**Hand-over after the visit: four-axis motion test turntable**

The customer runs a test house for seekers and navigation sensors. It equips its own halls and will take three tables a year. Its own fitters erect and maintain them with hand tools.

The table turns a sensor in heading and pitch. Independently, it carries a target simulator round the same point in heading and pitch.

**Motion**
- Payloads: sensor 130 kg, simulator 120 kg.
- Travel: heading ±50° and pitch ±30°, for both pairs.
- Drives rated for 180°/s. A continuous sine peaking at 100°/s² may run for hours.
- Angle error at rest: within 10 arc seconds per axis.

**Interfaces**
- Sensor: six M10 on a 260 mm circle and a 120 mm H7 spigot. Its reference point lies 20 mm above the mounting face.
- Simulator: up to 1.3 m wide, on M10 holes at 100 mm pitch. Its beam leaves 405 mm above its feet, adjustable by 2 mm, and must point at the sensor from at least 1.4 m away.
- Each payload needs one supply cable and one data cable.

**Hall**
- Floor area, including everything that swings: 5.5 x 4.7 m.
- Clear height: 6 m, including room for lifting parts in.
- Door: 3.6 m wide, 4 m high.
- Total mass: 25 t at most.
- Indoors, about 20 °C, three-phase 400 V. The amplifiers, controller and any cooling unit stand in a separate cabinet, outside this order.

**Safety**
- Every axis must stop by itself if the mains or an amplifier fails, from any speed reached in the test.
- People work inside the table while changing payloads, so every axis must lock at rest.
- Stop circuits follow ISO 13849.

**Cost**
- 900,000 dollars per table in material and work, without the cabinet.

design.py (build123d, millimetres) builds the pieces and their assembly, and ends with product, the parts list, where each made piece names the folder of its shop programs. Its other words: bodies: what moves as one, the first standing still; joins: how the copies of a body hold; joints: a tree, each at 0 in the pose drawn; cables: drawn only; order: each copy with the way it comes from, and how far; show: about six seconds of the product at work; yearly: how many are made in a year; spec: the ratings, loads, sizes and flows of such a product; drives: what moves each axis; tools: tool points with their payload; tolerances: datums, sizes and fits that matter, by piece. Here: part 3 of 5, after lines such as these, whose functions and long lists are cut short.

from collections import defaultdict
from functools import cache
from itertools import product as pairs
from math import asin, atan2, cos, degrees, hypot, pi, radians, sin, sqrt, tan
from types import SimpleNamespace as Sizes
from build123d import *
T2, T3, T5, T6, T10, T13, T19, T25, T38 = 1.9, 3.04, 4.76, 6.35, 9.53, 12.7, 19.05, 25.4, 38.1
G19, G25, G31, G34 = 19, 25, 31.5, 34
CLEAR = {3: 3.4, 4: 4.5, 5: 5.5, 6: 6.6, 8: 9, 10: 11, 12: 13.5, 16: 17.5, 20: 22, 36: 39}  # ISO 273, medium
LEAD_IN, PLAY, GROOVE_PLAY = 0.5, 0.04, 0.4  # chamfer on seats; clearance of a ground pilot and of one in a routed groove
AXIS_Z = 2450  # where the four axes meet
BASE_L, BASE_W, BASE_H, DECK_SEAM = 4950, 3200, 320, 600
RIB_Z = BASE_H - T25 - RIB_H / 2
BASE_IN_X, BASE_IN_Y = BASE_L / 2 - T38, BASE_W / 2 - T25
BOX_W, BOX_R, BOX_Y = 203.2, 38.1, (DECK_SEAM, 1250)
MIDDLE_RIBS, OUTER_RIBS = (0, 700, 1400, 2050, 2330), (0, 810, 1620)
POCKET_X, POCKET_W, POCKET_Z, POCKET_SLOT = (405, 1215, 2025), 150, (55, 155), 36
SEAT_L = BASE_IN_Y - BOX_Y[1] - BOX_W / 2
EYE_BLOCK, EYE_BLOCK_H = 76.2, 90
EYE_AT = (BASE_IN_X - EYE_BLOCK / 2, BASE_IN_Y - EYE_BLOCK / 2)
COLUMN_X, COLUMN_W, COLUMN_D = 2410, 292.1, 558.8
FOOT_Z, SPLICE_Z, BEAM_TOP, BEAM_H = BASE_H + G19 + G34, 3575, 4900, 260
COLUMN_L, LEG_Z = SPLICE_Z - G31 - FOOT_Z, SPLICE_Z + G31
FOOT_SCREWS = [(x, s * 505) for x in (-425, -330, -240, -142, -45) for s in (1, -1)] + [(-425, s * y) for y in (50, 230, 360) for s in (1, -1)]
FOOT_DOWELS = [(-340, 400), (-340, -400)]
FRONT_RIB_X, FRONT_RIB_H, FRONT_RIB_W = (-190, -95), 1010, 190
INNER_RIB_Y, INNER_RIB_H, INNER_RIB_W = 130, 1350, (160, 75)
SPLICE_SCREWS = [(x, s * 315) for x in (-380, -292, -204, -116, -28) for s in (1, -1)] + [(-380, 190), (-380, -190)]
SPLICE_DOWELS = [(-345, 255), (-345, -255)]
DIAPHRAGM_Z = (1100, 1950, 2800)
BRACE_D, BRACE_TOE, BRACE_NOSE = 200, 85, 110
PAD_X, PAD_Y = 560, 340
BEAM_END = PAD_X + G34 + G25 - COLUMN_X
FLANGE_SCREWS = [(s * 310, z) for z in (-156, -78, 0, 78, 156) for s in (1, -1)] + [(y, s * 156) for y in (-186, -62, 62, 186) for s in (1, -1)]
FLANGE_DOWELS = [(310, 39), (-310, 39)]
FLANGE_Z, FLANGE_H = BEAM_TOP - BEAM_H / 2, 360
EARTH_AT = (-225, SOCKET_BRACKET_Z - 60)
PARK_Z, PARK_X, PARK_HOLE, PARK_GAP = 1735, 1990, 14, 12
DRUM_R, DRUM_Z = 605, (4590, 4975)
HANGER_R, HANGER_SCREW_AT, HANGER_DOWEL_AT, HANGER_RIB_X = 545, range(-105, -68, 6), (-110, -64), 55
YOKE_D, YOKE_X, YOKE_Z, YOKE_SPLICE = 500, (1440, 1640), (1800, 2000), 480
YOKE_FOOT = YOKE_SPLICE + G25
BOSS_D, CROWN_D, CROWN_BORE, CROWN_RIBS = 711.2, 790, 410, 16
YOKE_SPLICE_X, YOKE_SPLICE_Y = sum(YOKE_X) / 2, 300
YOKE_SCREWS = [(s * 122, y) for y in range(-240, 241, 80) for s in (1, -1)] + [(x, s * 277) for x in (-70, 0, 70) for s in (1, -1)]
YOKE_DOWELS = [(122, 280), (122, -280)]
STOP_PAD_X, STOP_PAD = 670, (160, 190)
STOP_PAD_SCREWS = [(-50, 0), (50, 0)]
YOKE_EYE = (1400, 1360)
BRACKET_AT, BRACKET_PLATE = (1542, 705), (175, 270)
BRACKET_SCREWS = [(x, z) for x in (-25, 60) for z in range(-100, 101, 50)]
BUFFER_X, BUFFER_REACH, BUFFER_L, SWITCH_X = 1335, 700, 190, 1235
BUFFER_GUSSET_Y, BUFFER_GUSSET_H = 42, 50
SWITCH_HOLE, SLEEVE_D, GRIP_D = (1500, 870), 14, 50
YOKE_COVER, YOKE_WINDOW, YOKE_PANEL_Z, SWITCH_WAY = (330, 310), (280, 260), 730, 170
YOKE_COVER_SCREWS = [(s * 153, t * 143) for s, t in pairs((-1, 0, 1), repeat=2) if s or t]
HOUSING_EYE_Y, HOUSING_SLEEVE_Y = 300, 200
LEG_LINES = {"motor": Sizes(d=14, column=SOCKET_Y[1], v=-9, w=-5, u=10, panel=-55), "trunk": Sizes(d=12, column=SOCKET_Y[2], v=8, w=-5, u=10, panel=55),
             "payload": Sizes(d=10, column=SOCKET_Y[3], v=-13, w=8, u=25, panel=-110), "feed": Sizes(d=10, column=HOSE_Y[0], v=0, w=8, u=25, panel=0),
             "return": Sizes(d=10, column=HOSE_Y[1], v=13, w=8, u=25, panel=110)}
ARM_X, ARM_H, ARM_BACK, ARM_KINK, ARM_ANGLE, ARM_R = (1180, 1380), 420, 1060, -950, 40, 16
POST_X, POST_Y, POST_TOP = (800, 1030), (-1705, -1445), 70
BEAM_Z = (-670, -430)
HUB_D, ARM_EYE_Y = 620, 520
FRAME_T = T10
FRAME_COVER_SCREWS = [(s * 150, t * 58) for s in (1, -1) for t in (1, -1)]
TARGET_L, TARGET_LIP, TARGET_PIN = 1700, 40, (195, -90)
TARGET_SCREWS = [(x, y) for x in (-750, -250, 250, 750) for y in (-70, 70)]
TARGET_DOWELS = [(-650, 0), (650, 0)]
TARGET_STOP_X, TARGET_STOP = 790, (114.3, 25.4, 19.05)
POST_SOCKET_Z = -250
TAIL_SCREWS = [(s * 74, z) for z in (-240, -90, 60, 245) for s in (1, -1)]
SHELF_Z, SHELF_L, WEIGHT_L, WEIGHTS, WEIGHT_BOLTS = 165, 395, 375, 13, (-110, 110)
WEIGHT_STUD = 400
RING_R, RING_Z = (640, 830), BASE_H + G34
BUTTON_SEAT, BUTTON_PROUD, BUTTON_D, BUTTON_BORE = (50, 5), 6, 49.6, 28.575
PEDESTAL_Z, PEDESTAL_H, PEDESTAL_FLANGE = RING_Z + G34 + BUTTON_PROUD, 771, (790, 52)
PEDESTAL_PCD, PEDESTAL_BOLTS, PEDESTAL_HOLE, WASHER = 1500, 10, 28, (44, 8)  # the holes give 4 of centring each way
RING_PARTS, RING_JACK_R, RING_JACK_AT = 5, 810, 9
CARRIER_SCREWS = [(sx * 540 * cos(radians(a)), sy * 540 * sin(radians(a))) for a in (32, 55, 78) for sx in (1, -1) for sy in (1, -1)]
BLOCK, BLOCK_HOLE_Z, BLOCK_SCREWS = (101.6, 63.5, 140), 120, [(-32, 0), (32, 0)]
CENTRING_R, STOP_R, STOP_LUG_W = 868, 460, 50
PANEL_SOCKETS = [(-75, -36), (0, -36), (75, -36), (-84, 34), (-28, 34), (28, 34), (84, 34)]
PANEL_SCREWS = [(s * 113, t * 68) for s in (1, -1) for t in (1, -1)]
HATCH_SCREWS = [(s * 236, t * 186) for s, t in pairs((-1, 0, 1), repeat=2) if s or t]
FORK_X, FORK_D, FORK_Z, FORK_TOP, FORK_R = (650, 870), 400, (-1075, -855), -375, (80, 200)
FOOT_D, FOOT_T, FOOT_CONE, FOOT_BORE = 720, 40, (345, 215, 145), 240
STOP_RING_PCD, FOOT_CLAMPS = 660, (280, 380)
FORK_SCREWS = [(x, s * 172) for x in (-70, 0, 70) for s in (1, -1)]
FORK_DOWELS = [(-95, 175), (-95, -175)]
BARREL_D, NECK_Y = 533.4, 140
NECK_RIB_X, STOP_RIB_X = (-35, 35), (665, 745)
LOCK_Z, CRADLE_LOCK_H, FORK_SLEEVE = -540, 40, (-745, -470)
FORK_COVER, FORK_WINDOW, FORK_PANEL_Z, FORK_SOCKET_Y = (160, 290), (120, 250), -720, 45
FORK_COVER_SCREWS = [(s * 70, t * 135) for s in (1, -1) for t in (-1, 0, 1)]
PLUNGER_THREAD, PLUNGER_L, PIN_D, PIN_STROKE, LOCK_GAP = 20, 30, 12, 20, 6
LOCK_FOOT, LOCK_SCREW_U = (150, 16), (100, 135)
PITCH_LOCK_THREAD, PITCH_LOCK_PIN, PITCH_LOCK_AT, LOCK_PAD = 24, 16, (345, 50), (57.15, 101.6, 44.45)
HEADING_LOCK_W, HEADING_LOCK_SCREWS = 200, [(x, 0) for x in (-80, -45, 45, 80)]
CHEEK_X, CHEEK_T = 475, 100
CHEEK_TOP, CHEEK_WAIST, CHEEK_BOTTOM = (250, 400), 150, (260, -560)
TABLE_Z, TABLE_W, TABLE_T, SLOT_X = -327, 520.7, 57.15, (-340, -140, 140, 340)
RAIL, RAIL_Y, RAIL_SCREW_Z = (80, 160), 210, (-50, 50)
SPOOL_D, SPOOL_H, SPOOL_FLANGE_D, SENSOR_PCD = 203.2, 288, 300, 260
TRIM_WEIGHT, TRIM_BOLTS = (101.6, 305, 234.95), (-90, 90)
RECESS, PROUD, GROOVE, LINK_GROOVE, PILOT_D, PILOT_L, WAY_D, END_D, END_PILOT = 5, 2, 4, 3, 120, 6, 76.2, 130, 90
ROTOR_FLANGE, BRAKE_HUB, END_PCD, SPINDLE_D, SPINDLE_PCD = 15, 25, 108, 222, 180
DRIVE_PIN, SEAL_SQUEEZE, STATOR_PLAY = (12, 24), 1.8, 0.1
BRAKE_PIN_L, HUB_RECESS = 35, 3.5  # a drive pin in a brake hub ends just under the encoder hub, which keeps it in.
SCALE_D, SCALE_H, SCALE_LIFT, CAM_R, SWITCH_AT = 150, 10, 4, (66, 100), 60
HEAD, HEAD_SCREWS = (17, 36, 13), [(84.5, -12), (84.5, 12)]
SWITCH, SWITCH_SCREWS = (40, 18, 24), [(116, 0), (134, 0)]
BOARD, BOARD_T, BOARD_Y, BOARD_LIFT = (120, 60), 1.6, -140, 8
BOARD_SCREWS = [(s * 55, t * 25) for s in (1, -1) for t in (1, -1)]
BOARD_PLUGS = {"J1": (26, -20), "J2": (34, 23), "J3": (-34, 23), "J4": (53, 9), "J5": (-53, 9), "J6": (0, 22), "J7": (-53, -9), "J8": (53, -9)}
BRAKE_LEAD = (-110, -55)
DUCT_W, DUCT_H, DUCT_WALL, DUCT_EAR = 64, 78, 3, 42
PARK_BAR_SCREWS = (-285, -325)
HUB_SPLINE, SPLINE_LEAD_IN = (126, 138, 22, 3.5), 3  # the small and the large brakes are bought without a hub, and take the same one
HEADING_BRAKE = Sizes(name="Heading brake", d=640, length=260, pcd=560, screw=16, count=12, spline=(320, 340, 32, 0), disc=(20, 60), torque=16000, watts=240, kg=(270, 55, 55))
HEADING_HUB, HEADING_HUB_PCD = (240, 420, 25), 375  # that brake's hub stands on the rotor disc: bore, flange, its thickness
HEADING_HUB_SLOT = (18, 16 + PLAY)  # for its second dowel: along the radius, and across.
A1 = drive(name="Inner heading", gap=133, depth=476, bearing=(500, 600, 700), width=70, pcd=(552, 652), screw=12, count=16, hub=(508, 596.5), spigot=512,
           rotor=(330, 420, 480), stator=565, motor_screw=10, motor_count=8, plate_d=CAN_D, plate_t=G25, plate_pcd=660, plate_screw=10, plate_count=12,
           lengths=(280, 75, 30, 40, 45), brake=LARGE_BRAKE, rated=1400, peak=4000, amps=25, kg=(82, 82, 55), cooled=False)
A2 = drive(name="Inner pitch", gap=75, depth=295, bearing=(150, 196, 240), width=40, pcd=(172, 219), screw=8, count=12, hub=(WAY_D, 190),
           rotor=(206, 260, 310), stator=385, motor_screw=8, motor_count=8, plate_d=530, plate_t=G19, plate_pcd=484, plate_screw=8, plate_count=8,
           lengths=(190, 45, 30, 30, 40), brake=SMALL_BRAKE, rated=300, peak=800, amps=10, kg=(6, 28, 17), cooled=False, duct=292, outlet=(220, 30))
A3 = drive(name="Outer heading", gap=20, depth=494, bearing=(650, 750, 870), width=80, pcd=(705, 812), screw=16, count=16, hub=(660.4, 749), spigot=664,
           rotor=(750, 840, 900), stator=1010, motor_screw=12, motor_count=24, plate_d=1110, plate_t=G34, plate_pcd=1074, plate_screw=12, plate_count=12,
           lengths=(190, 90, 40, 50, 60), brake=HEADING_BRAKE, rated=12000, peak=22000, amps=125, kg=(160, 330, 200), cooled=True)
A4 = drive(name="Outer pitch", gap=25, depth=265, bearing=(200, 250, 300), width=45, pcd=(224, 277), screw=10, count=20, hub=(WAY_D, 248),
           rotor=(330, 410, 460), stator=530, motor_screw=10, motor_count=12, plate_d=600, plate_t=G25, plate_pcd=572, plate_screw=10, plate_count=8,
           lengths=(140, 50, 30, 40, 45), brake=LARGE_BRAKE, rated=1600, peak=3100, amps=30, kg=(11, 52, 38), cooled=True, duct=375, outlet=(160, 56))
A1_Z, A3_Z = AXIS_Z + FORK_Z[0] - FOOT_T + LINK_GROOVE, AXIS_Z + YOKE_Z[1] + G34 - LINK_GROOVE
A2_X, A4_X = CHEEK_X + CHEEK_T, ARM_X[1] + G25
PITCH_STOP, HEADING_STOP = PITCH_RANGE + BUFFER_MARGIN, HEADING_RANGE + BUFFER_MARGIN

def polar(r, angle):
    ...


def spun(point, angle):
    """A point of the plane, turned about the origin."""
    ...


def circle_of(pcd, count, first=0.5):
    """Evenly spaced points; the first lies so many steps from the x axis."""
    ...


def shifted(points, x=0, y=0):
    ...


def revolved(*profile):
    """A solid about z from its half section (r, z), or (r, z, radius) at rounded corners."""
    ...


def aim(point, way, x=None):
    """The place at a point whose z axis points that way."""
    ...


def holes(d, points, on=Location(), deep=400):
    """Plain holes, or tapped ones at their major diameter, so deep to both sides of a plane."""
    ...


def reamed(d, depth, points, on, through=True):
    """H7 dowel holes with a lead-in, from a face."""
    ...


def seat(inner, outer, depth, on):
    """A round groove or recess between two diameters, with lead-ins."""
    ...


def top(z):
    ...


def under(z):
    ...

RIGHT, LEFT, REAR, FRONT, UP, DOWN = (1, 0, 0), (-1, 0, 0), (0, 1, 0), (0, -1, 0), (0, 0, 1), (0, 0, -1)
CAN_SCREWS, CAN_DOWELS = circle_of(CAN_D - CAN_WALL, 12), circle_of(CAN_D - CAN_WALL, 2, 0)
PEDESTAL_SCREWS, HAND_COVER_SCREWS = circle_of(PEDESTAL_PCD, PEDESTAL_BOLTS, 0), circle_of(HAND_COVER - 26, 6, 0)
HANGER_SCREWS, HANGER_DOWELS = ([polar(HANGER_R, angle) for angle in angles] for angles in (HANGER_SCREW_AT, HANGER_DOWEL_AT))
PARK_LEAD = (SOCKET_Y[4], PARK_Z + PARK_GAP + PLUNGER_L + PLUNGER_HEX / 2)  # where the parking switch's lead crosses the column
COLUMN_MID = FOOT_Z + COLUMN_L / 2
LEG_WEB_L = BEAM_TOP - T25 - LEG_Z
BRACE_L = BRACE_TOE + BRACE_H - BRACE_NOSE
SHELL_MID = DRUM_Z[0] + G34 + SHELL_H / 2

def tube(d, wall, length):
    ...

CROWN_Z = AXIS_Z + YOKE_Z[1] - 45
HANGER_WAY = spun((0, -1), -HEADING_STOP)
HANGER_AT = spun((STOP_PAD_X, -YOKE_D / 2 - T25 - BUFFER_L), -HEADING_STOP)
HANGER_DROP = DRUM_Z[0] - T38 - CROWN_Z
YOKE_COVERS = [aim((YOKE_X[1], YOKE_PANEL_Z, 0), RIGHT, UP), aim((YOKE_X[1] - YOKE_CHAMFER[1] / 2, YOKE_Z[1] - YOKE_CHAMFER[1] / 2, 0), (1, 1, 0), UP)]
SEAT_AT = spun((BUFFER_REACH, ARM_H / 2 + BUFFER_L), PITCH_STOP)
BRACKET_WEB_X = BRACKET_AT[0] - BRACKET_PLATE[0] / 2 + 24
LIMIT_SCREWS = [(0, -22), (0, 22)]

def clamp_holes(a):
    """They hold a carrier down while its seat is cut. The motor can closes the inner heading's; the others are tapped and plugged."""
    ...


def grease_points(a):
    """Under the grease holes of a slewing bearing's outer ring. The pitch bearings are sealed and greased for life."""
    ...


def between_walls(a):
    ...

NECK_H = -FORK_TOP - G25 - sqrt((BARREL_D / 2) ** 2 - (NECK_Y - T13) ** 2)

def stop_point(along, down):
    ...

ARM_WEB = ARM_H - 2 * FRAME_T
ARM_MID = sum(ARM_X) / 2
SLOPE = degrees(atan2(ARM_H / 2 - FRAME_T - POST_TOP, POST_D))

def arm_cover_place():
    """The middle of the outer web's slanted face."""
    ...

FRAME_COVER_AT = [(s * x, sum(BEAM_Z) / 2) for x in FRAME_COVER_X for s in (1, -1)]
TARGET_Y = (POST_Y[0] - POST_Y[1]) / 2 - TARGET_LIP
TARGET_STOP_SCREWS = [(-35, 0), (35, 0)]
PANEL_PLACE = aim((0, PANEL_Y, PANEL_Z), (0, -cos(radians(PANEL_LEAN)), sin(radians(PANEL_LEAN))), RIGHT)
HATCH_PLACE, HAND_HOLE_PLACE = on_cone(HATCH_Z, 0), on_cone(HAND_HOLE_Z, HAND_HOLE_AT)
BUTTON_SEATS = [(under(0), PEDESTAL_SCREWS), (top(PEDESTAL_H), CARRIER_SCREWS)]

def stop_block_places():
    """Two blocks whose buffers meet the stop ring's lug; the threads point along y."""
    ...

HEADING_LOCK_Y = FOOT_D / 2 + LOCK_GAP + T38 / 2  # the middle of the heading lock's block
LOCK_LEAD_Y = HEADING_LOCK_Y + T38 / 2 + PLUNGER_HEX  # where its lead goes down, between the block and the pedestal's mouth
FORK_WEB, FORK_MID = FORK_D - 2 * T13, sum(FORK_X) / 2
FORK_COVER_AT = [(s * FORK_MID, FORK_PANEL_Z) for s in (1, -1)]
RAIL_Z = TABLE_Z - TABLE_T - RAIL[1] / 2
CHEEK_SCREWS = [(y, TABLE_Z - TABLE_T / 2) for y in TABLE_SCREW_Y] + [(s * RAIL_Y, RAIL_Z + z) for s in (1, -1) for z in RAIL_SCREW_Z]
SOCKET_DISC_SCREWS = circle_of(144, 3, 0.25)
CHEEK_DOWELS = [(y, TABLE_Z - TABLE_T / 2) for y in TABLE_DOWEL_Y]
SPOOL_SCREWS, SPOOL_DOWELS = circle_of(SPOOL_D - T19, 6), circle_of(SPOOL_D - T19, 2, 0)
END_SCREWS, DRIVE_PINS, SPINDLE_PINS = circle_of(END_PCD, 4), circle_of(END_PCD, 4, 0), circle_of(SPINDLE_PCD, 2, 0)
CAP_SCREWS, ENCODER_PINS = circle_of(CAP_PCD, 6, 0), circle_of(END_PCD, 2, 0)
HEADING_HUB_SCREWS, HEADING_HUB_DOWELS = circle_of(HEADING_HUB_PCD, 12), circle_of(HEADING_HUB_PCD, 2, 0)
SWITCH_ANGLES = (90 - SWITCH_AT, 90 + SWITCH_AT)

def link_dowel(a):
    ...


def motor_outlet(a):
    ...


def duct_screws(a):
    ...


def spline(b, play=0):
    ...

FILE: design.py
def spline_blank(b, low, high):
    """The half section that the teeth are cut from."""
    face, rim = b.spline[0] / 2 + 1, b.spline[1] / 2 + 1
    return (0, low), (face, low), (rim, low + SPLINE_LEAD_IN), (rim, high - SPLINE_LEAD_IN), (face, high), (0, high)


def splined(b, low, high):
    with BuildPart() as teeth:
        extrude(top(low) * spline(b), high - low)
        add(revolved(*spline_blank(b, low, high)), mode=Mode.INTERSECT)
    return teeth.part


def make_brake_hub(b):
    """It goes in through the end plate, after that is on. Its pin holes run right through, so that they can be reamed with its shaft's."""
    teeth = splined(b, 0, BRAKE_HUB)
    with BuildPart() as hub:
        add(teeth)
        holes(WAY_D, [(0, 0)])
        for end in (under(0), top(BRAKE_HUB)):
            seat(0, END_PILOT, HUB_RECESS, end)
        holes(CLEAR[8], END_SCREWS)
        reamed(DRIVE_PIN[0], BRAKE_HUB, DRIVE_PINS, under(0))
    return hub.part


def make_heading_brake_hub():
    """One dowel places it, and the other clocks it in a slot."""
    b, (bore, flange, t) = HEADING_BRAKE, HEADING_HUB
    low = A3.depth - b.length + b.disc[0] - 8 - A3.disc_top
    teeth = splined(b, low, low + b.disc[1] + 16)
    with BuildPart() as hub:
        add([revolved((0, 0), (flange / 2, 0), (flange / 2, t), (b.spline[0] / 2 - 2, t, 5), (b.spline[0] / 2 - 2, low), (0, low)), teeth])
        holes(bore, [(0, 0)])
        holes(CLEAR[16], HEADING_HUB_SCREWS)
        reamed(16, t, HEADING_HUB_DOWELS[:1], under(0))
        with BuildSketch():
            with Locations(HEADING_HUB_DOWELS[1]):
                SlotOverall(*HEADING_HUB_SLOT)
        extrude(amount=t, mode=Mode.SUBTRACT)
        chamfer(hub.edges(Select.LAST).group_by(Axis.Z)[0], LEAD_IN)
    return hub.part


def make_encoder_ring():
    with BuildPart() as ring:
        add(tube(SCALE_D, (SCALE_D - END_PILOT) / 2, SCALE_H))
        seat(0, END_PILOT, SCALE_H, under(0))
        holes(CLEAR[8], END_SCREWS)
    return ring.part


def block_sensor(size, x, screws, setting=0):
    with BuildPart() as sensor:
        with Locations((x, 0, 0)):
            Box(*size, align=(Align.MIN, Align.CENTER, Align.MIN))
        with BuildSketch():
            with Locations(*screws):
                SlotCenterToCenter(setting, CLEAR[4], rotation=90) if setting else Circle(CLEAR[4] / 2)
        extrude(amount=size[2], mode=Mode.SUBTRACT)
    return sensor.part


def make_read_head():
    return block_sensor(HEAD, SCALE_D / 2 + 1, HEAD_SCREWS)


def make_proximity_switch():
    """Its slots set the switching point."""
    return block_sensor(SWITCH, CAM_R[1] + 2, SWITCH_SCREWS, 6)


def make_board_spacer():
    return tube(6, 1.4, BOARD_LIFT)


# ---------------------------------------------------------------- where each copy goes, and in which order

PLACES, BODIES, JOINS, CABLES = defaultdict(list), defaultdict(list), [], []
HERE, HALF_TURN, CROSSING = Location(), Rot(0, 0, 180), Pos(0, 0, AXIS_Z)
SIDES = {"right": HERE, "left": HALF_TURN}
FRAME, FORK, CRADLE, YOKE, TARGET = "frame", "inner yoke", "cradle", "outer yoke", "target frame"
HOSE = "blue rubber"


def facing(y, x=0, z=0):
    """A plate's place, upright and square to y."""
    return Pos(x, y, z) * Location(Plane.XZ)


def across(x, y=0, z=0):
    """A plate's place, upright and square to x."""
    return Pos(x, y, z) * Location(Plane.YZ)


def way_of(place, way=UP):
    return [round(v, 5) + 0 for v in (place * Pos(*way)).position - place.position]


class Bench:
    """A sub-assembly: its steps in order, the body that its copies belong to, and the frame that their places count from."""

    def __init__(self, name, body, at=HERE, steps=None):
        self.name, self.body, self.at, self.steps = name, body, at, [] if steps is None else steps

    def within(self, at=HERE, body=None):
        return Bench(self.name, body or self.body, self.at * at, self.steps)

    def copy(self, piece, place):
        PLACES[piece].append(self.at * place)
        BODIES[self.body].append(f"{piece}-{len(PLACES[piece])}")
        return BODIES[self.body][-1]

    def step(self, names, way, travel):
        self.steps.append({"put": list(names), "from": way_of(self.at, way), "travel": travel})
        return names

    def put(self, piece, *places, way=UP, travel=400, weld=(), press=(), snap=()):
        names = [self.copy(piece, place) for place in places]
        JOINS.extend([name, other, how] for name in names for how, others in (("weld", weld), ("press", press), ("snap", snap)) for other in others)
        return self.step(names, way, travel)

    def steer(self, piece, place, *path):
        """One copy that comes by several straight moves, listed from its place outward."""
        self.steps.append({"put": [self.copy(piece, place)], "path": [way_of(self.at, move) for move in path]})

    def screws(self, size, length, points, on, kind="Cap screw"):
        return self.put(f"{kind} M{size}x{length}", *[on * Pos(*p) for p in points], way=way_of(on), travel=length + 10)

    def dowels(self, d, length, points, on, into, kind="Dowel"):
        return self.put(f"{kind} {d}x{length}", *[on * Pos(*p, -length) for p in points], way=way_of(on), travel=length + 10, press=into)

    def locating_pins(self, d, length, points, on, into):
        """A dowel and a diamond pin on the x axis; the lands stand square to the line between them."""
        for point, kind in zip(points, ("Dowel", "Diamond pin")):
            self.dowels(d, length, [point], on, into, kind)

    def splice(self, size, length, screws, pin, dowels, into, across=1):
        """Screws and dowels of a flange round a box, one side after the other."""
        for near in (True, False):
            self.screws(size, length, [p for p in screws if (p[across] < 0) == near], HERE)
            self.dowels(pin, length, [p for p in dowels if (p[across] < 0) == near], HERE, into)

    def cover(self, piece, screws, face):
        self.put(piece, face * top(T3 / 2), way=way_of(face), travel=50)
        self.screws(6, 12, screws, face * top(T3), "Button screw")

    def sleeve(self, point, way, wall):
        self.put("Cable sleeve", aim(point, way), way=way, travel=30, press=wall)

    def take(self, other, way=UP, travel=400, path=None):
        self.steps.append({"group": other.name, "steps": other.steps})
        self.steps.append({"put": ["@" + other.name], **({"path": path} if path else {"from": way_of(self.at, way), "travel": travel})})


def cable(d, *route, finish="light grey rubber"):
    """A cable along corners (body, point), which are rounded to a little over three diameters."""
    at = [p for _, p in route]
    ways = [(b - a).normalized() for a, b in zip(at, at[1:])]
    points = [(route[0][0], at[0], ways[0])]
    for (body, p), before, after in zip(route[1:], ways, ways[1:]):
        back = 3.3 * d * tan(radians(before.get_angle(after)) / 2)
        points += [(body, p - before * back, before), (body, p + after * back, after)] if back > 1 else [(body, p, (before + after).normalized())]
    points.append((route[-1][0], at[-1], ways[-1]))
    CABLES.append({"d": d, "finish": finish, "through": [[body, [round(v, 2) for v in p], [round(v, 4) for v in w]] for body, p, w in points]})


def along(body, at, *points):
    return [(body, (at * Pos(*p)).position) for p in points]


def plug(a, name, height=BOARD_LIFT + BOARD_T):
    x, y = BOARD_PLUGS[name]
    return x, y + BOARD_Y, a.face + height


def fit_shaft(bench, a, link):
    """Dowel, hub or shaft, and seal go on the link's face. A pitch shaft has a close pilot, so a diamond pin clocks it."""
    length = 40 if a.heading else 24
    bench.dowels(link_dowel(a), length, [(a.pcd[0] / 2, 0)], top(length / 2), link, "Dowel" if a.heading else "Diamond pin")
    hub = bench.put(f"{a.name} {'hub' if a.heading else 'shaft'}", HERE)
    bench.put(f"{a.name} seal", top(a.gap), press=hub)


def fit_bearing(bench, a, moving, floating=False):
    if a is not A1:
        bench.screws(10, 12, [(x, -y) for x, y in clamp_holes(a)], under(a.gap), "Set screw")
    if a.heading:
        bench.put("Grease nipple", *[Pos(*p) * under(a.gap) for p in grease_points(a)], way=DOWN, travel=20)
    name = f"{a.name} floating" if floating else a.name
    rings = [bench.copy(f"{name} outer ring", top(a.seat)), bench.within(body=moving).copy(f"{name} inner ring", top(a.seat))]
    bench.step(rings, UP, a.depth)
    bench.screws(a.screw, a.lengths[1], circle_of(a.pcd[1], a.count), top(a.seat + a.width - a.screw - 2))


def fit_lock(bench, piece, height):
    """The bench's origin lies under the face that the pin leaves; x points back along the plunger, and y up."""
    bench.put(piece, HERE, way=REAR, travel=100)
    bench.put("Parking plunger", aim((PLUNGER_L, height, 0), RIGHT, DOWN), way=RIGHT, travel=50)
    bench.screws(12, 30, [(u, 0) for u in LOCK_SCREW_U], aim((0, LOCK_FOOT[1], 0), REAR, RIGHT))

def close_drive(bench, a, moving, housing, label, motor=True, sensed=True):
    """Everything behind the bearing goes in from the housing's open end. The motor wall's bore guides the stator over the magnets, and two dowels clock its plate."""
    turning, face, b = bench.within(body=moving), top(a.face), a.brake
    shaft = [f"{a.name} shaft-{len(PLACES.get(f'{a.name} shaft', ()))}"]
    rotor_disc = turning.put(f"{a.name} rotor disc", top(a.disc), travel=a.depth)
    turning.screws(a.screw, a.lengths[0], circle_of(a.pcd[0], a.count), top(a.disc_top - (GROOVE if a.pcd[0] > a.rotor[0] else 0)))
    if a.heading:
        turning.dowels(12, 40, SPINDLE_PINS, top(a.disc_top + 20), rotor_disc)
        shaft = turning.put(f"{a.name} spindle", top(a.disc_top))
        turning.screws(10, 40, circle_of(SPINDLE_PCD, 6), top(a.disc_top + 20))
    if b is HEADING_BRAKE:
        turning.dowels(16, 50, HEADING_HUB_DOWELS, top(a.disc_top + HEADING_HUB[2]), rotor_disc)
        turning.put(f"{b.name} hub", top(a.disc_top))
        turning.screws(16, 50, HEADING_HUB_SCREWS, top(a.disc_top + HEADING_HUB[2]))
    end = Bench(f"{label} end plate", bench.body, bench.at)
    end.put(f"{a.name} end plate", top(a.depth))
    if motor:
        turning.put(f"{a.name} rotor", top(a.disc_top - GROOVE), travel=a.depth)
        turning.screws(a.motor_screw, a.lengths[2], circle_of(a.rotor_pcd, a.motor_count), top(a.disc_top - GROOVE + ROTOR_FLANGE))
        end.put(f"{a.name} stator", top(a.depth + GROOVE), way=DOWN)
        end.screws(a.motor_screw, a.lengths[3], circle_of(a.stator_pcd, a.motor_count), face, "Countersunk screw")
    if sensed:
        if b is HEADING_BRAKE:
            turning.locating_pins(*DRIVE_PIN, ENCODER_PINS, top(a.shaft_end + DRIVE_PIN[1] / 2), shaft)
        else:
            turning.dowels(DRIVE_PIN[0], BRAKE_PIN_L, DRIVE_PINS, top(a.shaft_end - DRIVE_PIN[1] / 2 + BRAKE_PIN_L), shaft)
        end.step([end.copy(f"{b.name} body", top(a.depth)), end.within(body=moving).copy(f"{b.name} rotor", top(a.depth))], DOWN, 400)
        end.screws(b.screw, 5 * round((a.plate_t + 1.6 * b.screw) / 5), circle_of(b.pcd, b.count), face)
    if a is A1:
        bench.dowels(12, 45, CAN_DOWELS, top(a.depth), housing)
        housing = bench.put("Inner heading motor wall", top(a.depth - G25))
        bench.screws(8, 45, CAN_SCREWS, top(a.depth), "Countersunk screw")
    bench.dowels(12, a.lengths[4], circle_of(a.plate_pcd, 2, 0), face, housing)
    bench.take(end)
    bench.screws(a.plate_screw, a.lengths[4], circle_of(a.plate_pcd, a.plate_count), face)
    if sensed:
        fit_sensors(bench, turning, a)
    bench.put("Grommet", *[face * turn for turn in (HERE, HALF_TURN)[:1 + a.heading]], travel=100)
    bench.put("Heading cap" if a.heading else "Pitch cap", face, travel=150)
    bench.screws(6, 12, CAP_SCREWS, top(a.face + T3), "Button screw")
    if a.heading:
        bench.put("Angled socket" if a is A3 else "Cable gland", face * Pos(*motor_outlet(a)), travel=40)
    else:
        bench.put(f"{a.name} duct", face, travel=150)
        bench.screws(5, 12, duct_screws(a), top(a.face + DUCT_WALL), "Button screw")


def fit_sensors(bench, turning, a):
    face, cam = top(a.face), a.face + SCALE_LIFT + SCALE_H
    if a.brake is not HEADING_BRAKE:
        turning.put(f"{a.brake.name} hub", top(a.shaft_end), travel=150)
    turning.put(f"{a.name} encoder hub", top(a.nose), travel=150)
    turning.put("Encoder ring", top(a.face + SCALE_LIFT), travel=60)
    turning.put("Heading cam" if a.heading else "Pitch cam", top(cam), travel=60)
    turning.screws(8, 10 * round((cam + T5 - a.shaft_end + 16) / 10), END_SCREWS, top(cam + T5))
    bench.put("Read head", face, face * HALF_TURN, travel=60)
    bench.screws(4, 20, [spun(p, turn) for turn in (0, 180) for p in HEAD_SCREWS], top(a.face + HEAD[2]))
    bench.put("Proximity switch", *[face * Rot(0, 0, turn) for turn in SWITCH_ANGLES], travel=60)
    bench.screws(4, 30, [spun(p, turn) for turn in SWITCH_ANGLES for p in SWITCH_SCREWS], top(a.face + SWITCH[2]))
    bench.put("Board spacer", *[face * Pos(*p) for p in shifted(BOARD_SCREWS, y=BOARD_Y)], travel=60)
    bench.put("Junction board", Pos(0, BOARD_Y, a.face + BOARD_LIFT), travel=60)
    bench.screws(3, 16, shifted(BOARD_SCREWS, y=BOARD_Y), top(a.face + BOARD_LIFT + BOARD_T))
    head, switch = HEAD_SCREWS[0][0], SWITCH_SCREWS[0][0] + 9
    leads = {"J2": (head, 0, HEAD[2]), "J3": (-head, 0, HEAD[2]), "J6": (*BRAKE_LEAD, -a.plate_t),
             "J4": (*polar(switch, SWITCH_ANGLES[0]), SWITCH[2]), "J5": (*polar(switch, SWITCH_ANGLES[1]), SWITCH[2])}
    for k, (name, (x, y, z)) in enumerate(leads.items()):
        height = 26 if name == "J6" else 42 + 4 * k
        cable(4, *along(bench.body, bench.at, (x, y, a.face + z), (x, y, a.face + height), plug(a, name, height), plug(a, name)), finish="black rubber")


def build_base(hall):
    base, deck_z = Bench("base", FRAME), top(BASE_H - T25 / 2)
    quarters = {(1, 1): HERE, (-1, 1): Rot(0, 180, 0), (1, -1): Rot(180, 0, 0), (-1, -1): HALF_TURN}
    middle = base.put("Middle deck", deck_z)
    middle += base.put("Middle deck", deck_z * HALF_TURN, weld=middle)
    decks = {}
    for (sx, sy), turn in quarters.items():
        decks[sx, sy] = base.put("Outer deck", deck_z * turn, weld=[middle[sx < 0]] + decks.get((-sx, sy), []))
    beams = {sy * y: base.put("Base beam", across(0, sy * y, RIB_Z), way=DOWN, weld=decks[1, sy] + decks[-1, sy]) for y in BOX_Y for sy in (1, -1)}
    for x in sorted({s * x for x in MIDDLE_RIBS for s in (1, -1)}):
        base.put("Middle rib", across(x, 0, RIB_Z), way=DOWN, weld=[middle[x < 0]] + beams[BOX_Y[0]] + beams[-BOX_Y[0]])
    for sy in (1, -1):
        base.put("Outer rib", *[across(x, sy * sum(BOX_Y) / 2, RIB_Z) for x in sorted({s * x for x in OUTER_RIBS for s in (1, -1)})], way=DOWN,
                 weld=beams[sy * BOX_Y[0]] + beams[sy * BOX_Y[1]])
    ends = {sx: base.put("Base end", Pos(sx * (BASE_IN_X + T38 / 2), 0, RIB_Z) * quarters[sx, 1], way=DOWN, weld=[middle[sx < 0]] + sum(beams.values(), [])) for sx in (1, -1)}
    sides = {}
    for sx, sy in quarters:
        sides[sx, sy] = base.put("Base side", facing(sy * (BASE_IN_Y + T25 / 2), 0, RIB_Z) * quarters[sx, 1], way=DOWN, weld=decks[sx, sy] + ends[sx] + sides.get((-sx, sy), []))
        base.put("Eye block", Pos(sx * EYE_AT[0], sy * EYE_AT[1], BASE_H - T25 - EYE_BLOCK_H / 2), way=DOWN, weld=decks[sx, sy] + ends[sx] + sides[sx, sy])
        base.put("Wedge seat", *[Pos(sx * x, sy * (BASE_IN_Y - SEAT_L / 2), POCKET_Z[1] + T38 / 2) for x in POCKET_X], way=DOWN, weld=sides[sx, sy] + beams[sy * BOX_Y[1]])
    seats = [base.put("Column seat", turn * Pos(COLUMN_X, 0, BASE_H + G19 / 2), weld=[deck]) for turn, deck in zip(SIDES.values(), middle)]
    for sx, sy in quarters:
        feet, pointing = [(sx * x, sy * (BASE_IN_Y - SEAT_L / 2)) for x in POCKET_X], quarters[sy, sy]
        for x, y in feet:
            base.steer("Levelling wedge", Pos(x, y) * pointing, (0, -sy * 21, 0), (0, 0, -200))
        base.screws(16, 60, [(x, -y) for x, y in feet], under(POCKET_Z[1] - 30))
        base.put("Lifting eye", Pos(sx * EYE_AT[0], sy * EYE_AT[1], BASE_H) * Rot(0, 0, 90))
    hall.take(base)
    return seats


PANEL_CIRCUITS = ("Payload socket", "Inner pitch motor socket", "Power socket", "Inner pitch trunk socket", "Inner heading trunk socket", "Signal socket", "Thermistor socket")
PAYLOAD_SOCKET = {"right": "Signal socket", "left": "Payload socket"}


def build_pedestal(hall):
    hall.put("Foot pad", *[Rot(0, 0, 360 * k / PEDESTAL_BOLTS) * Pos(PEDESTAL_PCD / 2, 0, BASE_H + G34 / 2) for k in range(PEDESTAL_BOLTS)])
    turns = [360 * k / RING_PARTS for k in range(RING_PARTS)]
    hall.put("Foot ring", *[top(RING_Z + G34 / 2) * Rot(0, 0, turn) for turn in turns])
    hall.screws(16, 70, [polar(RING_JACK_R, turn + 90 + s * RING_JACK_AT) for turn in turns for s in (1, -1)], top(BASE_H + 70), "Hex bolt")
    below, above = ([top(PEDESTAL_Z) * face * Pos(*p, BUTTON_PROUD) for p in points] for face, points in BUTTON_SEATS)
    hall.put("Seat button", *below, travel=30)
    hall.put("Pedestal", top(PEDESTAL_Z))
    hall.put("Seat button", *above, travel=30)
    hall.put("Thick washer", *[Pos(*p, PEDESTAL_Z + PEDESTAL_FLANGE[1]) for p in PEDESTAL_SCREWS], travel=30)
    hall.screws(20, 160, PEDESTAL_SCREWS, top(PEDESTAL_Z + PEDESTAL_FLANGE[1] + WASHER[1]))
    for turn in (0, 90, 180, 270):
        block = hall.within(Rot(0, 0, turn) * Pos(0, CENTRING_R, BASE_H))
        block.put("Stop block", HERE)
        block.screws(12, 160, BLOCK_SCREWS, top(BLOCK[2]))
        block.screws(16, 120, [(0, 0)], aim((0, PEDESTAL_FLANGE[0] - 0.9 + 120 - CENTRING_R, BLOCK_HOLE_Z), REAR), "Hex bolt")
    panel = hall.within(top(PEDESTAL_Z) * PANEL_PLACE)
    panel.put("Socket panel", top(T10 / 2))
    panel.screws(8, 20, PANEL_SCREWS, top(T10))
    for piece, p in zip(PANEL_CIRCUITS, PANEL_SOCKETS):
        panel.put(piece, Pos(*p, T10), travel=60)


A1_AT = under(A1_Z)
A2_AT = aim((A2_X, 0, AXIS_Z), RIGHT, FRONT)
A3_AT = aim((0, 0, A3_Z), UP, FRONT)
A4_AT = aim((A4_X, 0, AXIS_Z), RIGHT, REAR)
WRAP_MID = A4.gap + G34 + between_walls(A4) / 2


def build_inner_yoke(hall):
    unit = Bench("inner yoke", FORK)
    fork, y = unit.within(CROSSING), FORK_D / 2 - T13 / 2
    foot, lower = fork.put("Fork foot", top(FORK_Z[0] - FOOT_T)), dict(travel=800)
    back = fork.put("Fork face", facing(y), weld=foot, **lower)
    faces = back + fork.put("Fork front face", facing(-y), weld=foot, **lower)
    wraps = fork.put("Fork outer wrap", facing(0), weld=faces + foot, **lower)
    fork.put("Fork diaphragm", *[across(x, 0, (sum(FORK_Z) + T13 - T10) / 2) for x in (-380, 380)], weld=faces + wraps, **lower)
    fork.put("Fork panel", *[turn * Pos(FORK_MID, 0, FORK_PANEL_Z) for turn in SIDES.values()], weld=faces + wraps, **lower)
    wraps += fork.put("Fork inner wrap", facing(0), weld=faces, **lower)
    flanges = {side: fork.put("Fork flange", turn * Pos(FORK_MID, 0, FORK_TOP - G25 / 2), weld=faces + wraps) for side, turn in SIDES.items()}
    fork.put("Stop ring", top(FORK_Z[0] - FOOT_T - T19 / 2), way=DOWN)
    fork.screws(10, 35, circle_of(STOP_RING_PCD, 6, 0), under(FORK_Z[0] - FOOT_T - T19))
    fit_lock(fork.within(aim((-A2_X - LOCK_GAP, FORK_D / 2, LOCK_Z), DOWN, LEFT)), "Cradle lock block", CRADLE_LOCK_H)
    fork.sleeve((FORK_SLEEVE[0], FORK_D / 2, FORK_SLEEVE[1]), REAR, back)
    for (side, s), drive_socket in zip(zip(SIDES, (1, -1)), ("Inner pitch motor socket", "Inner pitch trunk socket")):
        for piece, y in ((PAYLOAD_SOCKET[side], s * FORK_SOCKET_Y), (drive_socket, -s * FORK_SOCKET_Y))[::s]:
            fork.steer(piece, Pos(s * FORK_MID, y, FORK_PANEL_Z + T10 / 2), (0, 0, 12), (0, -400, 0))
    fit_shaft(unit.within(A1_AT), A1, foot)

    housing = Bench("inner heading housing", FRAME, A1_AT)
    plate = housing.put("Pedestal carrier", top(A1.gap))
    can = housing.put("Motor can", top(A1.gap + G34), weld=plate)
    fit_bearing(housing, A1, FORK)
    for place in stop_block_places():
        block = housing.within(under(A1.gap) * place)
        block.put("Stop block", HERE)
        block.screws(12, 160, BLOCK_SCREWS, top(BLOCK[2]))
        block.put("Stub buffer", aim((0, BLOCK[1] / 2, BLOCK_HOLE_Z), REAR), way=REAR, travel=120)
    lock = housing.within(under(A1.gap) * Pos(0, HEADING_LOCK_Y, 0))
    lock.put("Heading lock block", HERE)
    lock.screws(12, 160, HEADING_LOCK_SCREWS, top(BLOCK[2]))
    lock.put("Pitch plunger", aim((0, T38 / 2, BLOCK_HOLE_Z), REAR, DOWN), way=REAR, travel=60)
    housing.within(under(A1.gap)).sleeve((0, LOCK_LEAD_Y, 0), UP, plate)
    unit.take(housing, DOWN)
    close_drive(unit.within(A1_AT, FRAME), A1, FORK, can, "inner heading")
    hall.take(unit, travel=600)
    hall.screws(16, 80, CARRIER_SCREWS, top(A1_Z - A1.gap))
    hall.cover("Hatch cover", HATCH_SCREWS, top(PEDESTAL_Z) * HATCH_PLACE)
    hall.cover("Hand hole cover", HAND_COVER_SCREWS, top(PEDESTAL_Z) * HAND_HOLE_PLACE)
    return flanges


def build_cradle(hall, flanges):
    unit = Bench("cradle", CRADLE)
    cradle = unit.within(CROSSING)
    table = cradle.put("Table", top(TABLE_Z))
    cradle.locating_pins(8, 24, SPOOL_DOWELS, top(TABLE_Z + 12), table)
    spool = cradle.put("Spool", top(TABLE_Z))
    cradle.screws(10, 80, SPOOL_SCREWS, under(TABLE_Z - TABLE_T))
    cradle.locating_pins(8, 24, SPOOL_DOWELS, top(TABLE_Z + SPOOL_H + 12), spool)
    cradle.put("Spool flange", top(TABLE_Z + SPOOL_H))
    cradle.screws(10, 40, SPOOL_SCREWS, top(TABLE_Z + SPOOL_H + G19), "Countersunk screw")
    cradle.put("Table rail", facing(RAIL_Y, 0, RAIL_Z), facing(-RAIL_Y, 0, RAIL_Z), way=DOWN)
    for side, turn in SIDES.items():
        half = cradle.within(turn)
        half.dowels(16, 140, CHEEK_DOWELS, across(A2_X), table)
        cheek = half.put("Cheek", across(CHEEK_X), way=RIGHT)
        half.screws(12, 130, CHEEK_SCREWS, across(A2_X))
        inside = half.within(across(CHEEK_X) * under(0))
        inside.put("Socket disc", top(T6 / 2), travel=100)
        inside.screws(6, 16, SOCKET_DISC_SCREWS, top(T6), "Button screw")
        inside.put(PAYLOAD_SOCKET[side], top(T6), travel=60)
        crest = half.within(Pos(CHEEK_X + CHEEK_T / 2, 0, CHEEK_TOP[1]))
        crest.put("Striker", top(T19 / 2))
        crest.put("Trim weight", top(T19))
        crest.screws(16, 280, [(0, y) for y in TRIM_BOLTS], top(T19 + TRIM_WEIGHT[2]))
        at = turn * A2_AT
        fit_shaft(unit.within(at), A2, cheek)
        housing, wall = inner_pitch_housing(side, turn)
        unit.take(housing, way_of(at))
        close_drive(unit.within(at, FORK), A2, CRADLE, wall, f"{side} inner pitch", motor=side == "right", sensed=side == "left")
    hall.take(unit, travel=600)
    for side, turn in SIDES.items():
        hall.within(turn * Pos(FORK_MID, 0, AXIS_Z + FORK_TOP + G25), FORK).splice(12, 45, FORK_SCREWS, 10, FORK_DOWELS, flanges[side])
    for p in FORK_COVER_AT:
        hall.within(CROSSING, FORK).cover("Fork cover", FORK_COVER_SCREWS, facing(-FORK_D / 2, *p))


def inner_pitch_housing(side, turn):
    housing = Bench(f"{side} inner pitch housing", FORK, turn)
    box, world, start = housing.within(A2_AT), housing.within(CROSSING), A2.gap + G34
    first = box.put("Inner pitch bearing wall", top(A2.gap))
    barrel = box.put("Housing barrel", top(start), weld=first)
    necks = box.put("Neck plate", *[aim((s * (NECK_Y - T13 / 2), -FORK_TOP - G25 - NECK_H / 2, start + between_walls(A2) / 2), RIGHT, DOWN) for s in (1, -1)], weld=first + barrel)
    wall = box.put("Inner pitch motor wall", top(A2.depth - G25), weld=barrel + necks)
    flange = world.put("Neck flange", Pos(FORK_MID, 0, FORK_TOP + G25 / 2), way=DOWN, weld=first + wall + necks)
    for s in (1, -1):
        box.put("Neck rib", *[top(FORK_MID + x - A2_X) * Rot(0, 90 - 90 * s, 0) for x in NECK_RIB_X], way=(s, 0, 0), weld=flange + [necks[s < 0]])
    mid, normal = sum(STOP_RIB_X) / 2, (0, *spun((0, 1), -PITCH_STOP))
    stops = [world.within(Pos(mid, 0, 0) * half) for half in SIDES.values()]
    for stop in stops:
        ribs = []
        for x in STOP_RIB_X:
            on_wall = abs((stop.at * Pos(x - mid, 0, 0)).position.X) < A2_X + start
            ribs += stop.put("Stop rib", across(x - mid), way=REAR, weld=first if on_wall else barrel)
        stop.put("Stop seat", aim((0, *stop_point(0, T19 / 2)), normal, RIGHT), way=normal, weld=ribs)
    for stop in stops:
        stop.put("Small buffer", aim((0, *stop_point(0, 0)), normal), way=normal, travel=60)
    fit_bearing(box, A2, CRADLE, floating=side == "left")
    return housing, wall


def build_column(hall, side, column_seat):
    at = SIDES[side] * Pos(COLUMN_X, 0, 0)
    column, y = Bench(f"{side} column", FRAME, at), COLUMN_D / 2
    back = column.put("Column face", facing(y - T25 / 2, -COLUMN_W / 2, COLUMN_MID))
    webs = column.put("Column outer web", across(-T25 / 2, 0, COLUMN_MID), way=FRONT, travel=600, weld=back)
    webs += column.put("Column inner web", across(T25 / 2 - COLUMN_W, 0, COLUMN_MID), way=FRONT, travel=600, weld=back)
    column.put("Column diaphragm", *[Pos(-COLUMN_W / 2, 0, z) for z in DIAPHRAGM_Z], way=FRONT, travel=600, weld=webs)
    front = column.put("Column face", facing(T25 / 2 - y, -COLUMN_W / 2, COLUMN_MID), way=FRONT, weld=webs)
    foot = column.put("Column foot", top(FOOT_Z - G34 / 2), way=DOWN, weld=back + front + webs)
    flange = column.put("Column flange", top(SPLICE_Z - G31 / 2), weld=back + front + webs[1:])
    for s, face in ((1, back), (-1, front)):
        column.put("Front rib", *[aim((x, s * y, FOOT_Z), (s, 0, 0), (0, s, 0)) for x in FRONT_RIB_X], way=(0, s, 0), weld=face + foot)
    column.put("Inner rib", *[aim((-COLUMN_W, s * INNER_RIB_Y, FOOT_Z), REAR, LEFT) for s in (1, -1)], way=LEFT, weld=webs[1:] + foot)
    column.put("Splice gusset", *[aim((-COLUMN_W, s * INNER_RIB_Y, SPLICE_Z - G31), REAR, LEFT) for s in (1, -1)], way=LEFT, weld=webs[1:] + flange)
    column.put("Parking bracket", aim((-COLUMN_W, 0, PARK_Z + PARK_GAP), REAR, LEFT), way=LEFT, weld=webs[1:])
    column.put("Parking plunger", aim((PARK_X - COLUMN_X, 0, PARK_Z + PARK_GAP + PLUNGER_L), UP, REAR), travel=50)
    column.sleeve((0, *PARK_LEAD), RIGHT, webs[:1])
    column.sleeve((-COLUMN_W, *PARK_LEAD), LEFT, webs[1:])
    column.put("Earth stud", aim((0, *EARTH_AT), RIGHT), way=RIGHT, travel=30)
    hall.take(column)
    hall.within(at).screws(20, 75, FOOT_SCREWS, top(FOOT_Z))
    hall.within(at).dowels(16, 50, FOOT_DOWELS, top(FOOT_Z), column_seat)
    return flange


def upper_half(side):
    half, y, low = Bench(f"{side} beam", FRAME, SIDES[side] * Pos(COLUMN_X, 0, 0)), COLUMN_D / 2 - T25 / 2, BEAM_TOP - BEAM_H
    back = half.put("Gantry face", facing(y, 0, BEAM_TOP))
    lay = dict(way=FRONT, travel=600)
    outer = half.put("Leg outer web", across(-T25 / 2, 0, LEG_Z + LEG_WEB_L / 2), weld=back, **lay)
    inner = half.put("Leg inner web", across(T25 / 2 - COLUMN_W, 0, (LEG_Z + low) / 2), weld=back, **lay)
    upper = half.put("Beam top", Pos(BEAM_END / 2, 0, BEAM_TOP - T25 / 2) * Rot(0, 0, 90), weld=back + outer, **lay)
    lower = half.put("Beam bottom", Pos((BEAM_END - COLUMN_W + T25) / 2, 0, low + T25 / 2) * Rot(0, 0, 90), weld=back + inner, **lay)
    half.put("Beam diaphragm", *[across(x, 0, FLANGE_Z) for x in (-COLUMN_W, -COLUMN_W - BRACE_L + 60)], weld=upper + lower, **lay)
    front = half.put("Gantry face", facing(-y, 0, BEAM_TOP), way=FRONT, weld=outer + inner + upper + lower)
    flange = half.put("Leg flange", top(SPLICE_Z + G31 / 2), way=DOWN, weld=back + front + inner)
    half.put("Beam flange", across(BEAM_END - G25 / 2, 0, FLANGE_Z), way=LEFT, weld=back + front + upper + lower)
    brace = Bench(f"{side} brace", FRAME, half.at * aim((-COLUMN_W, 0, low), REAR, LEFT))
    faces = brace.put("Brace face", top(T13 / 2 - BRACE_D / 2))
    strips = brace.put("Brace liner", HERE, weld=faces) + brace.put("Brace strip", HERE, weld=faces)
    faces += brace.put("Brace face", top(BRACE_D / 2 - T13 / 2), weld=strips)
    half.take(brace, path=[way_of(half.at, move) for move in ((-150, 0, 0), (0, 0, -50), (0, -600, 0))])
    JOINS.extend([face, other, "weld"] for face in faces for other in inner + lower + flange)
    return half


def build_portal(hall, column_flanges):
    drum = Bench("drum", FRAME)
    floor = drum.put("Drum floor", top(DRUM_Z[0]))
    shells = drum.put("Drum shell", *[top(SHELL_MID) * turn for turn in SIDES.values()], weld=floor)
    ring = drum.put("Drum top", top(DRUM_Z[1] - G25), weld=shells)
    pads = {side: drum.within(turn).put("Drum pad", across(PAD_X + G34 / 2, 0, FLANGE_Z), way=RIGHT, weld=floor + ring + shells) for side, turn in SIDES.items()}
    skirt = drum.put("Drum skirt", top(A3_Z + A3.gap + G34), way=DOWN, weld=floor)
    drum.within(A3_AT).put("Drum carrier", top(A3.gap), way=DOWN, weld=skirt)
    fit_bearing(drum.within(A3_AT), A3, YOKE)
    portal = Bench("portal", FRAME)
    portal.take(drum)
    for side, turn in SIDES.items():
        portal.take(upper_half(side), way_of(turn, RIGHT))
        portal.within(turn * across(COLUMN_X + BEAM_END, 0, FLANGE_Z)).splice(20, 55, FLANGE_SCREWS, 16, FLANGE_DOWELS, pads[side], across=0)
    hall.take(portal)
    for side, turn in SIDES.items():
        hall.within(turn * Pos(COLUMN_X, 0, LEG_Z)).splice(20, 60, SPLICE_SCREWS, 16, SPLICE_DOWELS, column_flanges[side])
    return floor, ring


def leg_sockets(side):
    return "Outer pitch motor socket", "Outer pitch trunk socket", PAYLOAD_SOCKET[side], "Hose coupling", "Hose coupling"


def build_outer_yoke(hall, drum_top):
    unit, y = Bench("outer yoke", YOKE), YOKE_D / 2 - T13 / 2
    yoke = unit.within(CROSSING)
    boss, faces = yoke.put("Crown boss", top(YOKE_Z[0])), []
    for (side, turn), s in zip(SIDES.items(), (1, -1)):
        arch = Bench(f"{side} arch", YOKE, turn * CROSSING)
        back = arch.put("Yoke face", facing(y))
        wraps = arch.put("Yoke outer wrap", facing(0), way=FRONT, travel=600, weld=back) + arch.put("Yoke inner wrap", facing(0), way=FRONT, travel=600, weld=back)
        arch.put("Yoke diaphragm", Pos(YOKE_SPLICE_X, 0, 1020), Pos(560, 0, sum(YOKE_Z) / 2) * Rot(0, 90, 0), way=FRONT, travel=600, weld=wraps)
        arch.put("Yoke panel", Pos(YOKE_SPLICE_X, 0, YOKE_PANEL_Z), way=FRONT, travel=600, weld=wraps)
        front = arch.put("Yoke face", facing(-y), way=FRONT, weld=wraps)
        arch.put("Yoke flange", Pos(YOKE_SPLICE_X, 0, YOKE_FOOT - G25 / 2), way=DOWN, weld=back + front + wraps)
        unit.take(arch, way_of(turn, RIGHT))
        JOINS.extend([name, *boss, "weld"] for name in back + front + wraps)
        faces += [(back, s * SWITCH_HOLE[0], s), (front, s * SWITCH_HOLE[0], -s)]
    floor = yoke.put("Crown floor", top(YOKE_Z[0] - T13), way=DOWN, weld=boss)
    yoke.put("Crown rib", *[Rot(0, 0, 360 * (k + 0.5) / CROWN_RIBS) * facing(0, 0, YOKE_Z[0]) for k in range(CROWN_RIBS)], weld=boss + floor)
    crown = unit.within(A3_AT)
    fit_shaft(crown, A3, crown.put("Crown ring", top(LINK_GROOVE - G34), weld=boss))
    for side, turn in SIDES.items():
        yoke.within(turn).put("Cable grip", aim((BOSS_D / 2 - T19 - 1, 0, sum(YOKE_Z) / 2), RIGHT, REAR), way=LEFT, travel=200, press=boss)
        for piece, line in zip(leg_sockets(side), LEG_LINES.values()):
            yoke.within(turn).steer(piece, Pos(YOKE_SPLICE_X, line.panel) * under(YOKE_PANEL_Z - T10 / 2), (0, 0, -12), (300, 0, 0))
    for name, x, s in faces:
        yoke.sleeve((x, s * YOKE_D / 2, SWITCH_HOLE[1]), (0, s, 0), name)
    for s in (1, -1):
        pad = yoke.within(aim((STOP_PAD_X, s * YOKE_D / 2, sum(YOKE_Z) / 2), (0, s, 0), RIGHT))
        pad.put("Stop pad", HERE)
        pad.screws(10, 40, STOP_PAD_SCREWS, top(T25), "Countersunk screw")
        yoke.put("Small eye", *[aim((sx * YOKE_EYE[0], s * YOKE_D / 2, YOKE_EYE[1]), (0, s, 0), UP) for sx in (1, -1)], way=(0, s, 0), travel=60)
    hall.take(unit, path=[[0, 0, -70], [0, -2500, 0]])
    close_drive(hall.within(A3_AT), A3, YOKE, drum_top, "outer heading")


def target_weldment(unit):
    frame, middle = unit.within(CROSSING), sum(POST_Y) / 2
    back = frame.put("Frame back", facing(POST_Y[1] - FRAME_T / 2))
    bottom = frame.put("Frame bottom", Pos(0, middle, BEAM_Z[0] + FRAME_T / 2), way=FRONT, weld=back)
    upper = frame.put("Frame top", Pos(0, middle, BEAM_Z[1] - T19 / 2), way=FRONT, weld=back)
    outer = frame.put("Post outer side", *[across(s * (POST_X[1] - FRAME_T / 2), POST_Y[0] + FRAME_T) for s in (1, -1)], way=FRONT, weld=back + bottom)
    inner = frame.put("Post inner side", *[across(s * (POST_X[0] + FRAME_T / 2), POST_Y[0] + FRAME_T) for s in (1, -1)], way=FRONT, weld=back + upper)
    frame.put("Frame front", facing(POST_Y[0] + FRAME_T / 2), way=FRONT, weld=bottom + upper + outer + inner)
    hubs = {}
    for k, (side, s) in enumerate(zip(SIDES, (1, -1))):
        frame.put("Post cap", Pos(s * sum(POST_X) / 2, middle, (POST_TOP + ARM_H / 2 - FRAME_T) / 2) * Rot(SLOPE, 0, 0) * top(FRAME_T / 2), weld=[outer[k], inner[k]])
        arm, lay = Bench(f"{side} arm", TARGET, CROSSING * Rot(0, 90 - 90 * s, 0)), dict(way=(0, 0, -s), travel=500)
        plates = arm.put("Arm plate", top(s * (ARM_H - FRAME_T) / 2))
        arm.put("Weld nut", aim((ARM_MID, ARM_EYE_Y, s * ARM_WEB / 2), lay["way"]), weld=plates, **lay)
        webs = arm.put("Arm outer web", HERE, weld=plates, **lay) + arm.put("Arm inner web", HERE, weld=plates, **lay)
        arm.put("Arm diaphragm", facing(280, ARM_MID), facing(BUFFER_REACH, ARM_MID), facing(-BUFFER_REACH, ARM_MID), weld=webs, **lay)
        plates += arm.put("Arm plate", top(s * (FRAME_T - ARM_H) / 2), weld=webs, **lay)
        unit.take(arm, REAR)
        JOINS.extend([name, *back, "weld"] for name in plates + webs)
        frame.put("Arm tail", facing(ARM_BACK + T25 / 2, s * ARM_MID), way=REAR, weld=plates + webs)
        frame.put("Arm gusset", *[across(s * x, POST_Y[1], -ARM_H / 2) for x in (POST_X[0] + 25, POST_X[1] - 25)], way=DOWN, travel=150, weld=back + plates[1:])
        frame.put("Lock pad", aim((s * ARM_X[1], *PITCH_LOCK_AT), (s, 0, 0), REAR), way=(s, 0, 0), travel=100, weld=webs[:1])
        hubs[side] = unit.within(SIDES[side] * A4_AT).put("Arm hub", top(-G25), weld=webs[:1] + plates)
    return hubs, upper


def pitch_lock_place(s):
    """The face of a lock lug that its plunger bears on; the lead leaves upward."""
    return aim((s * (A4_X + A4.gap + T38), PITCH_LOCK_AT[0], AXIS_Z + PITCH_LOCK_AT[1]), (s, 0, 0), UP)


def outer_pitch_housing(side, turn):
    housing = Bench(f"{side} outer pitch housing", YOKE, turn)
    box = housing.within(A4_AT)
    first = box.put("Outer pitch bearing wall", top(A4.gap))
    wrap = box.put("Housing wrap", top(WRAP_MID), weld=first)
    wall = box.put("Outer pitch motor wall", top(A4.depth - G25), weld=wrap)
    flange = housing.put("Housing flange", Pos(YOKE_SPLICE_X, 0, AXIS_Z + YOKE_SPLICE - G25 / 2), weld=first + wrap + wall)
    s, world = 1 if side == "right" else -1, Bench(housing.name, YOKE, steps=housing.steps)
    world.put("Lock lug", across(s * (A4_X + A4.gap + T38 / 2), PITCH_LOCK_AT[0], AXIS_Z + PITCH_LOCK_AT[1]), way=REAR, travel=100, weld=first + wrap)
    world.put("Pitch plunger", pitch_lock_place(s), way=(s, 0, 0), travel=60)
    for s in (1, -1):
        box.put("Small eye", aim((s * A4.plate_d / 2, HOUSING_EYE_Y, WRAP_MID), (s, 0, 0), REAR), way=(s, 0, 0), travel=60)
        box.sleeve((s * A4.plate_d / 2, HOUSING_SLEEVE_Y, WRAP_MID), (s, 0, 0), wrap)
    fit_bearing(box, A4, TARGET, floating=side == "left")
    return housing, wall, flange

def build_target_frame(hall):
    """It is hung with its counterweights on and its two plungers in."""
    unit, flanges = Bench("target frame", TARGET), {}
    frame, (hubs, beam_top) = unit.within(CROSSING), target_weldment(unit)
    for place in [facing(POST_Y[0], *p) for p in FRAME_COVER_AT] + [Rot(0, turn, 0) * arm_cover_place() for turn in (0, 180)]:
        frame.cover("Frame cover", FRAME_COVER_SCREWS, place)
    for side, s in zip(SIDES, (1, -1)):
        frame.put(PAYLOAD_SOCKET[side], aim((s * POST_X[0], sum(POST_Y) / 2, POST_SOCKET_Z), (-s, 0, 0)), way=(-s, 0, 0), travel=60)
        frame.put("Small eye", Pos(s * ARM_MID, ARM_EYE_Y, ARM_H / 2) * Rot(0, 0, 90), travel=60)
        fit_counterweight(frame.within(Pos(s * ARM_MID, ARM_BACK + 2 * T25, 0)), side)
    shelf = frame.within(Pos(0, sum(POST_Y) / 2, BEAM_Z[1]))
    plate = shelf.put("Target plate", HERE, way=FRONT)
    shelf.dowels(12, 40, TARGET_DOWELS, top(T25), beam_top)
    shelf.screws(10, 45, TARGET_SCREWS, top(T25), "Countersunk screw")
    shelf.put("Target pin", Pos(*TARGET_PIN), travel=130, press=plate)  # only its O-ring grips, so that it draws out by hand
    for s in (1, -1):
        stop = shelf.within(Pos(s * TARGET_STOP_X, TARGET_Y + 18, T25))
        stop.put("Target stop", top(TARGET_STOP[2] / 2), way=FRONT)
        stop.screws(8, 40, TARGET_STOP_SCREWS, top(TARGET_STOP[2]))
    for side, turn in SIDES.items():
        at = turn * A4_AT
        fit_shaft(unit.within(at), A4, hubs[side])
        housing, wall, flanges[side] = outer_pitch_housing(side, turn)
        unit.take(housing, way_of(at))
        close_drive(unit.within(at, YOKE), A4, TARGET, wall, f"{side} outer pitch")
    hall.take(unit, path=[[0, 0, -20], [0, -3000, 0]])
    for side, turn in SIDES.items():
        hall.within(turn * Pos(YOKE_SPLICE_X, 0, AXIS_Z + YOKE_FOOT), YOKE).splice(12, 45, YOKE_SCREWS, 10, YOKE_DOWELS, flanges[side])
        leg = hall.within(turn, YOKE)
        leg.put("Parking bar", facing(0, A4_X + A4.face, AXIS_Z), way=DOWN, travel=150)
        leg.screws(10, 30, [(0, z) for z in PARK_BAR_SCREWS], across(A4_X + A4.face + T10, 0, AXIS_Z))
        for place in YOKE_COVERS:
            leg.cover("Yoke cover", YOKE_COVER_SCREWS, CROSSING * facing(0) * place)


def fit_counterweight(tail, side):
    bracket = Bench(f"{side} weight bracket", TARGET, tail.at)
    back = bracket.put("Weight back", facing(-T25 / 2))
    shelf = bracket.put("Weight shelf", top(SHELF_Z - T38 / 2), way=REAR, weld=back)
    bracket.put("Weight web", across(35), across(-35), way=DOWN, weld=back + shelf)
    tail.take(bracket, REAR)
    tail.screws(16, 50, TAIL_SCREWS, aim((0, 0, 0), REAR, LEFT))
    stack = tail.within(Pos(0, SHELF_L - WEIGHT_L / 2, SHELF_Z))
    stack.put("Weight stud", *[Pos(0, y, WEIGHT_STUD - T38 + 2) for y in WEIGHT_BOLTS], travel=60)
    for k in range(WEIGHTS):
        stack.put("Counterweight", top(T25 * (k + 0.5)), travel=WEIGHT_STUD)
    stack.put("Lock nut", *[Pos(0, y, WEIGHTS * T25) for y in WEIGHT_BOLTS], travel=60)


def seat_place(sx, sy):
    """The underside of a pitch buffer's seat; z points away from the arm."""
    y, z = spun((0, 1), PITCH_STOP)
    return aim((sx * BUFFER_X, sy * SEAT_AT[0], AXIS_Z + SEAT_AT[1]), (0, sy * y, z), (sx, 0, 0))


def fit_buffers(hall, drum_floor):
    for sx, sy in ((1, -1), (-1, -1), (1, 1), (-1, 1)):
        bracket, out = Bench(f"buffer bracket {sx} {sy}", YOKE), (0, sy, 0)
        face, at = aim((sx * BRACKET_AT[0], sy * YOKE_D / 2, AXIS_Z + BRACKET_AT[1]), out, (sx, 0, 0)), seat_place(sx, sy)
        plate = bracket.put("Buffer plate", face * top(T19 / 2))
        web = bracket.put("Buffer web", aim((sx * BRACKET_WEB_X, 0, AXIS_Z), (sy, 0, 0), out), way=out, weld=plate)
        shelf = bracket.put("Buffer seat", at * top(T25 / 2), way=(-sx, 0, 0), weld=web)
        end = bracket.within(at)
        end.put("Buffer gusset", *[facing(s * BUFFER_GUSSET_Y, 0, T25) for s in (1, -1)], way=LEFT, weld=web + shelf)
        end.put("Buffer", under(0), way=DOWN, travel=100)
        end.put("Lock nut", top(T25), travel=80)
        if sy < 0:
            end.put("Limit switch", Pos(SWITCH_X - BUFFER_X, 0) * under(0), way=DOWN, travel=100)
            end.screws(5, 35, shifted(LIMIT_SCREWS, SWITCH_X - BUFFER_X), top(T25))
        hall.take(bracket, out, 200)
        hall.within(body=YOKE).screws(12, 35, BRACKET_SCREWS, face * top(T19))
    for sy in (1, -1):
        hanger, way = Bench(f"hanger {sy}", FRAME), (HANGER_WAY[0], sy * HANGER_WAY[1], 0)
        at = aim((HANGER_AT[0], sy * HANGER_AT[1], CROWN_Z), way, (-way[1], way[0], 0))
        plate = hanger.put("Hanger plate", top(DRUM_Z[0] - T38 / 2) * Rot(90 - 90 * sy, 0, 0))
        drop = hanger.put("Hanger seat", at * top(T25 / 2), way=DOWN, weld=plate)
        hanger.put("Hanger rib", *[at * aim((s * HANGER_RIB_X, HANGER_DROP, T25), LEFT, UP) for s in (1, -1)], way=DOWN, weld=plate + drop)
        hanger.within(at).put("Heading buffer", under(0), way=DOWN, travel=100)
        hanger.within(at).put("Lock nut", top(T25), travel=80)
        hall.take(hanger, (0, -sy, 0))
        hall.dowels(20, 70, [(x, -sy * y) for x, y in HANGER_DOWELS], under(DRUM_Z[0] - T38), drum_floor)
        hall.screws(20, 70, [(x, -sy * y) for x, y in HANGER_SCREWS], under(DRUM_Z[0] - T38))
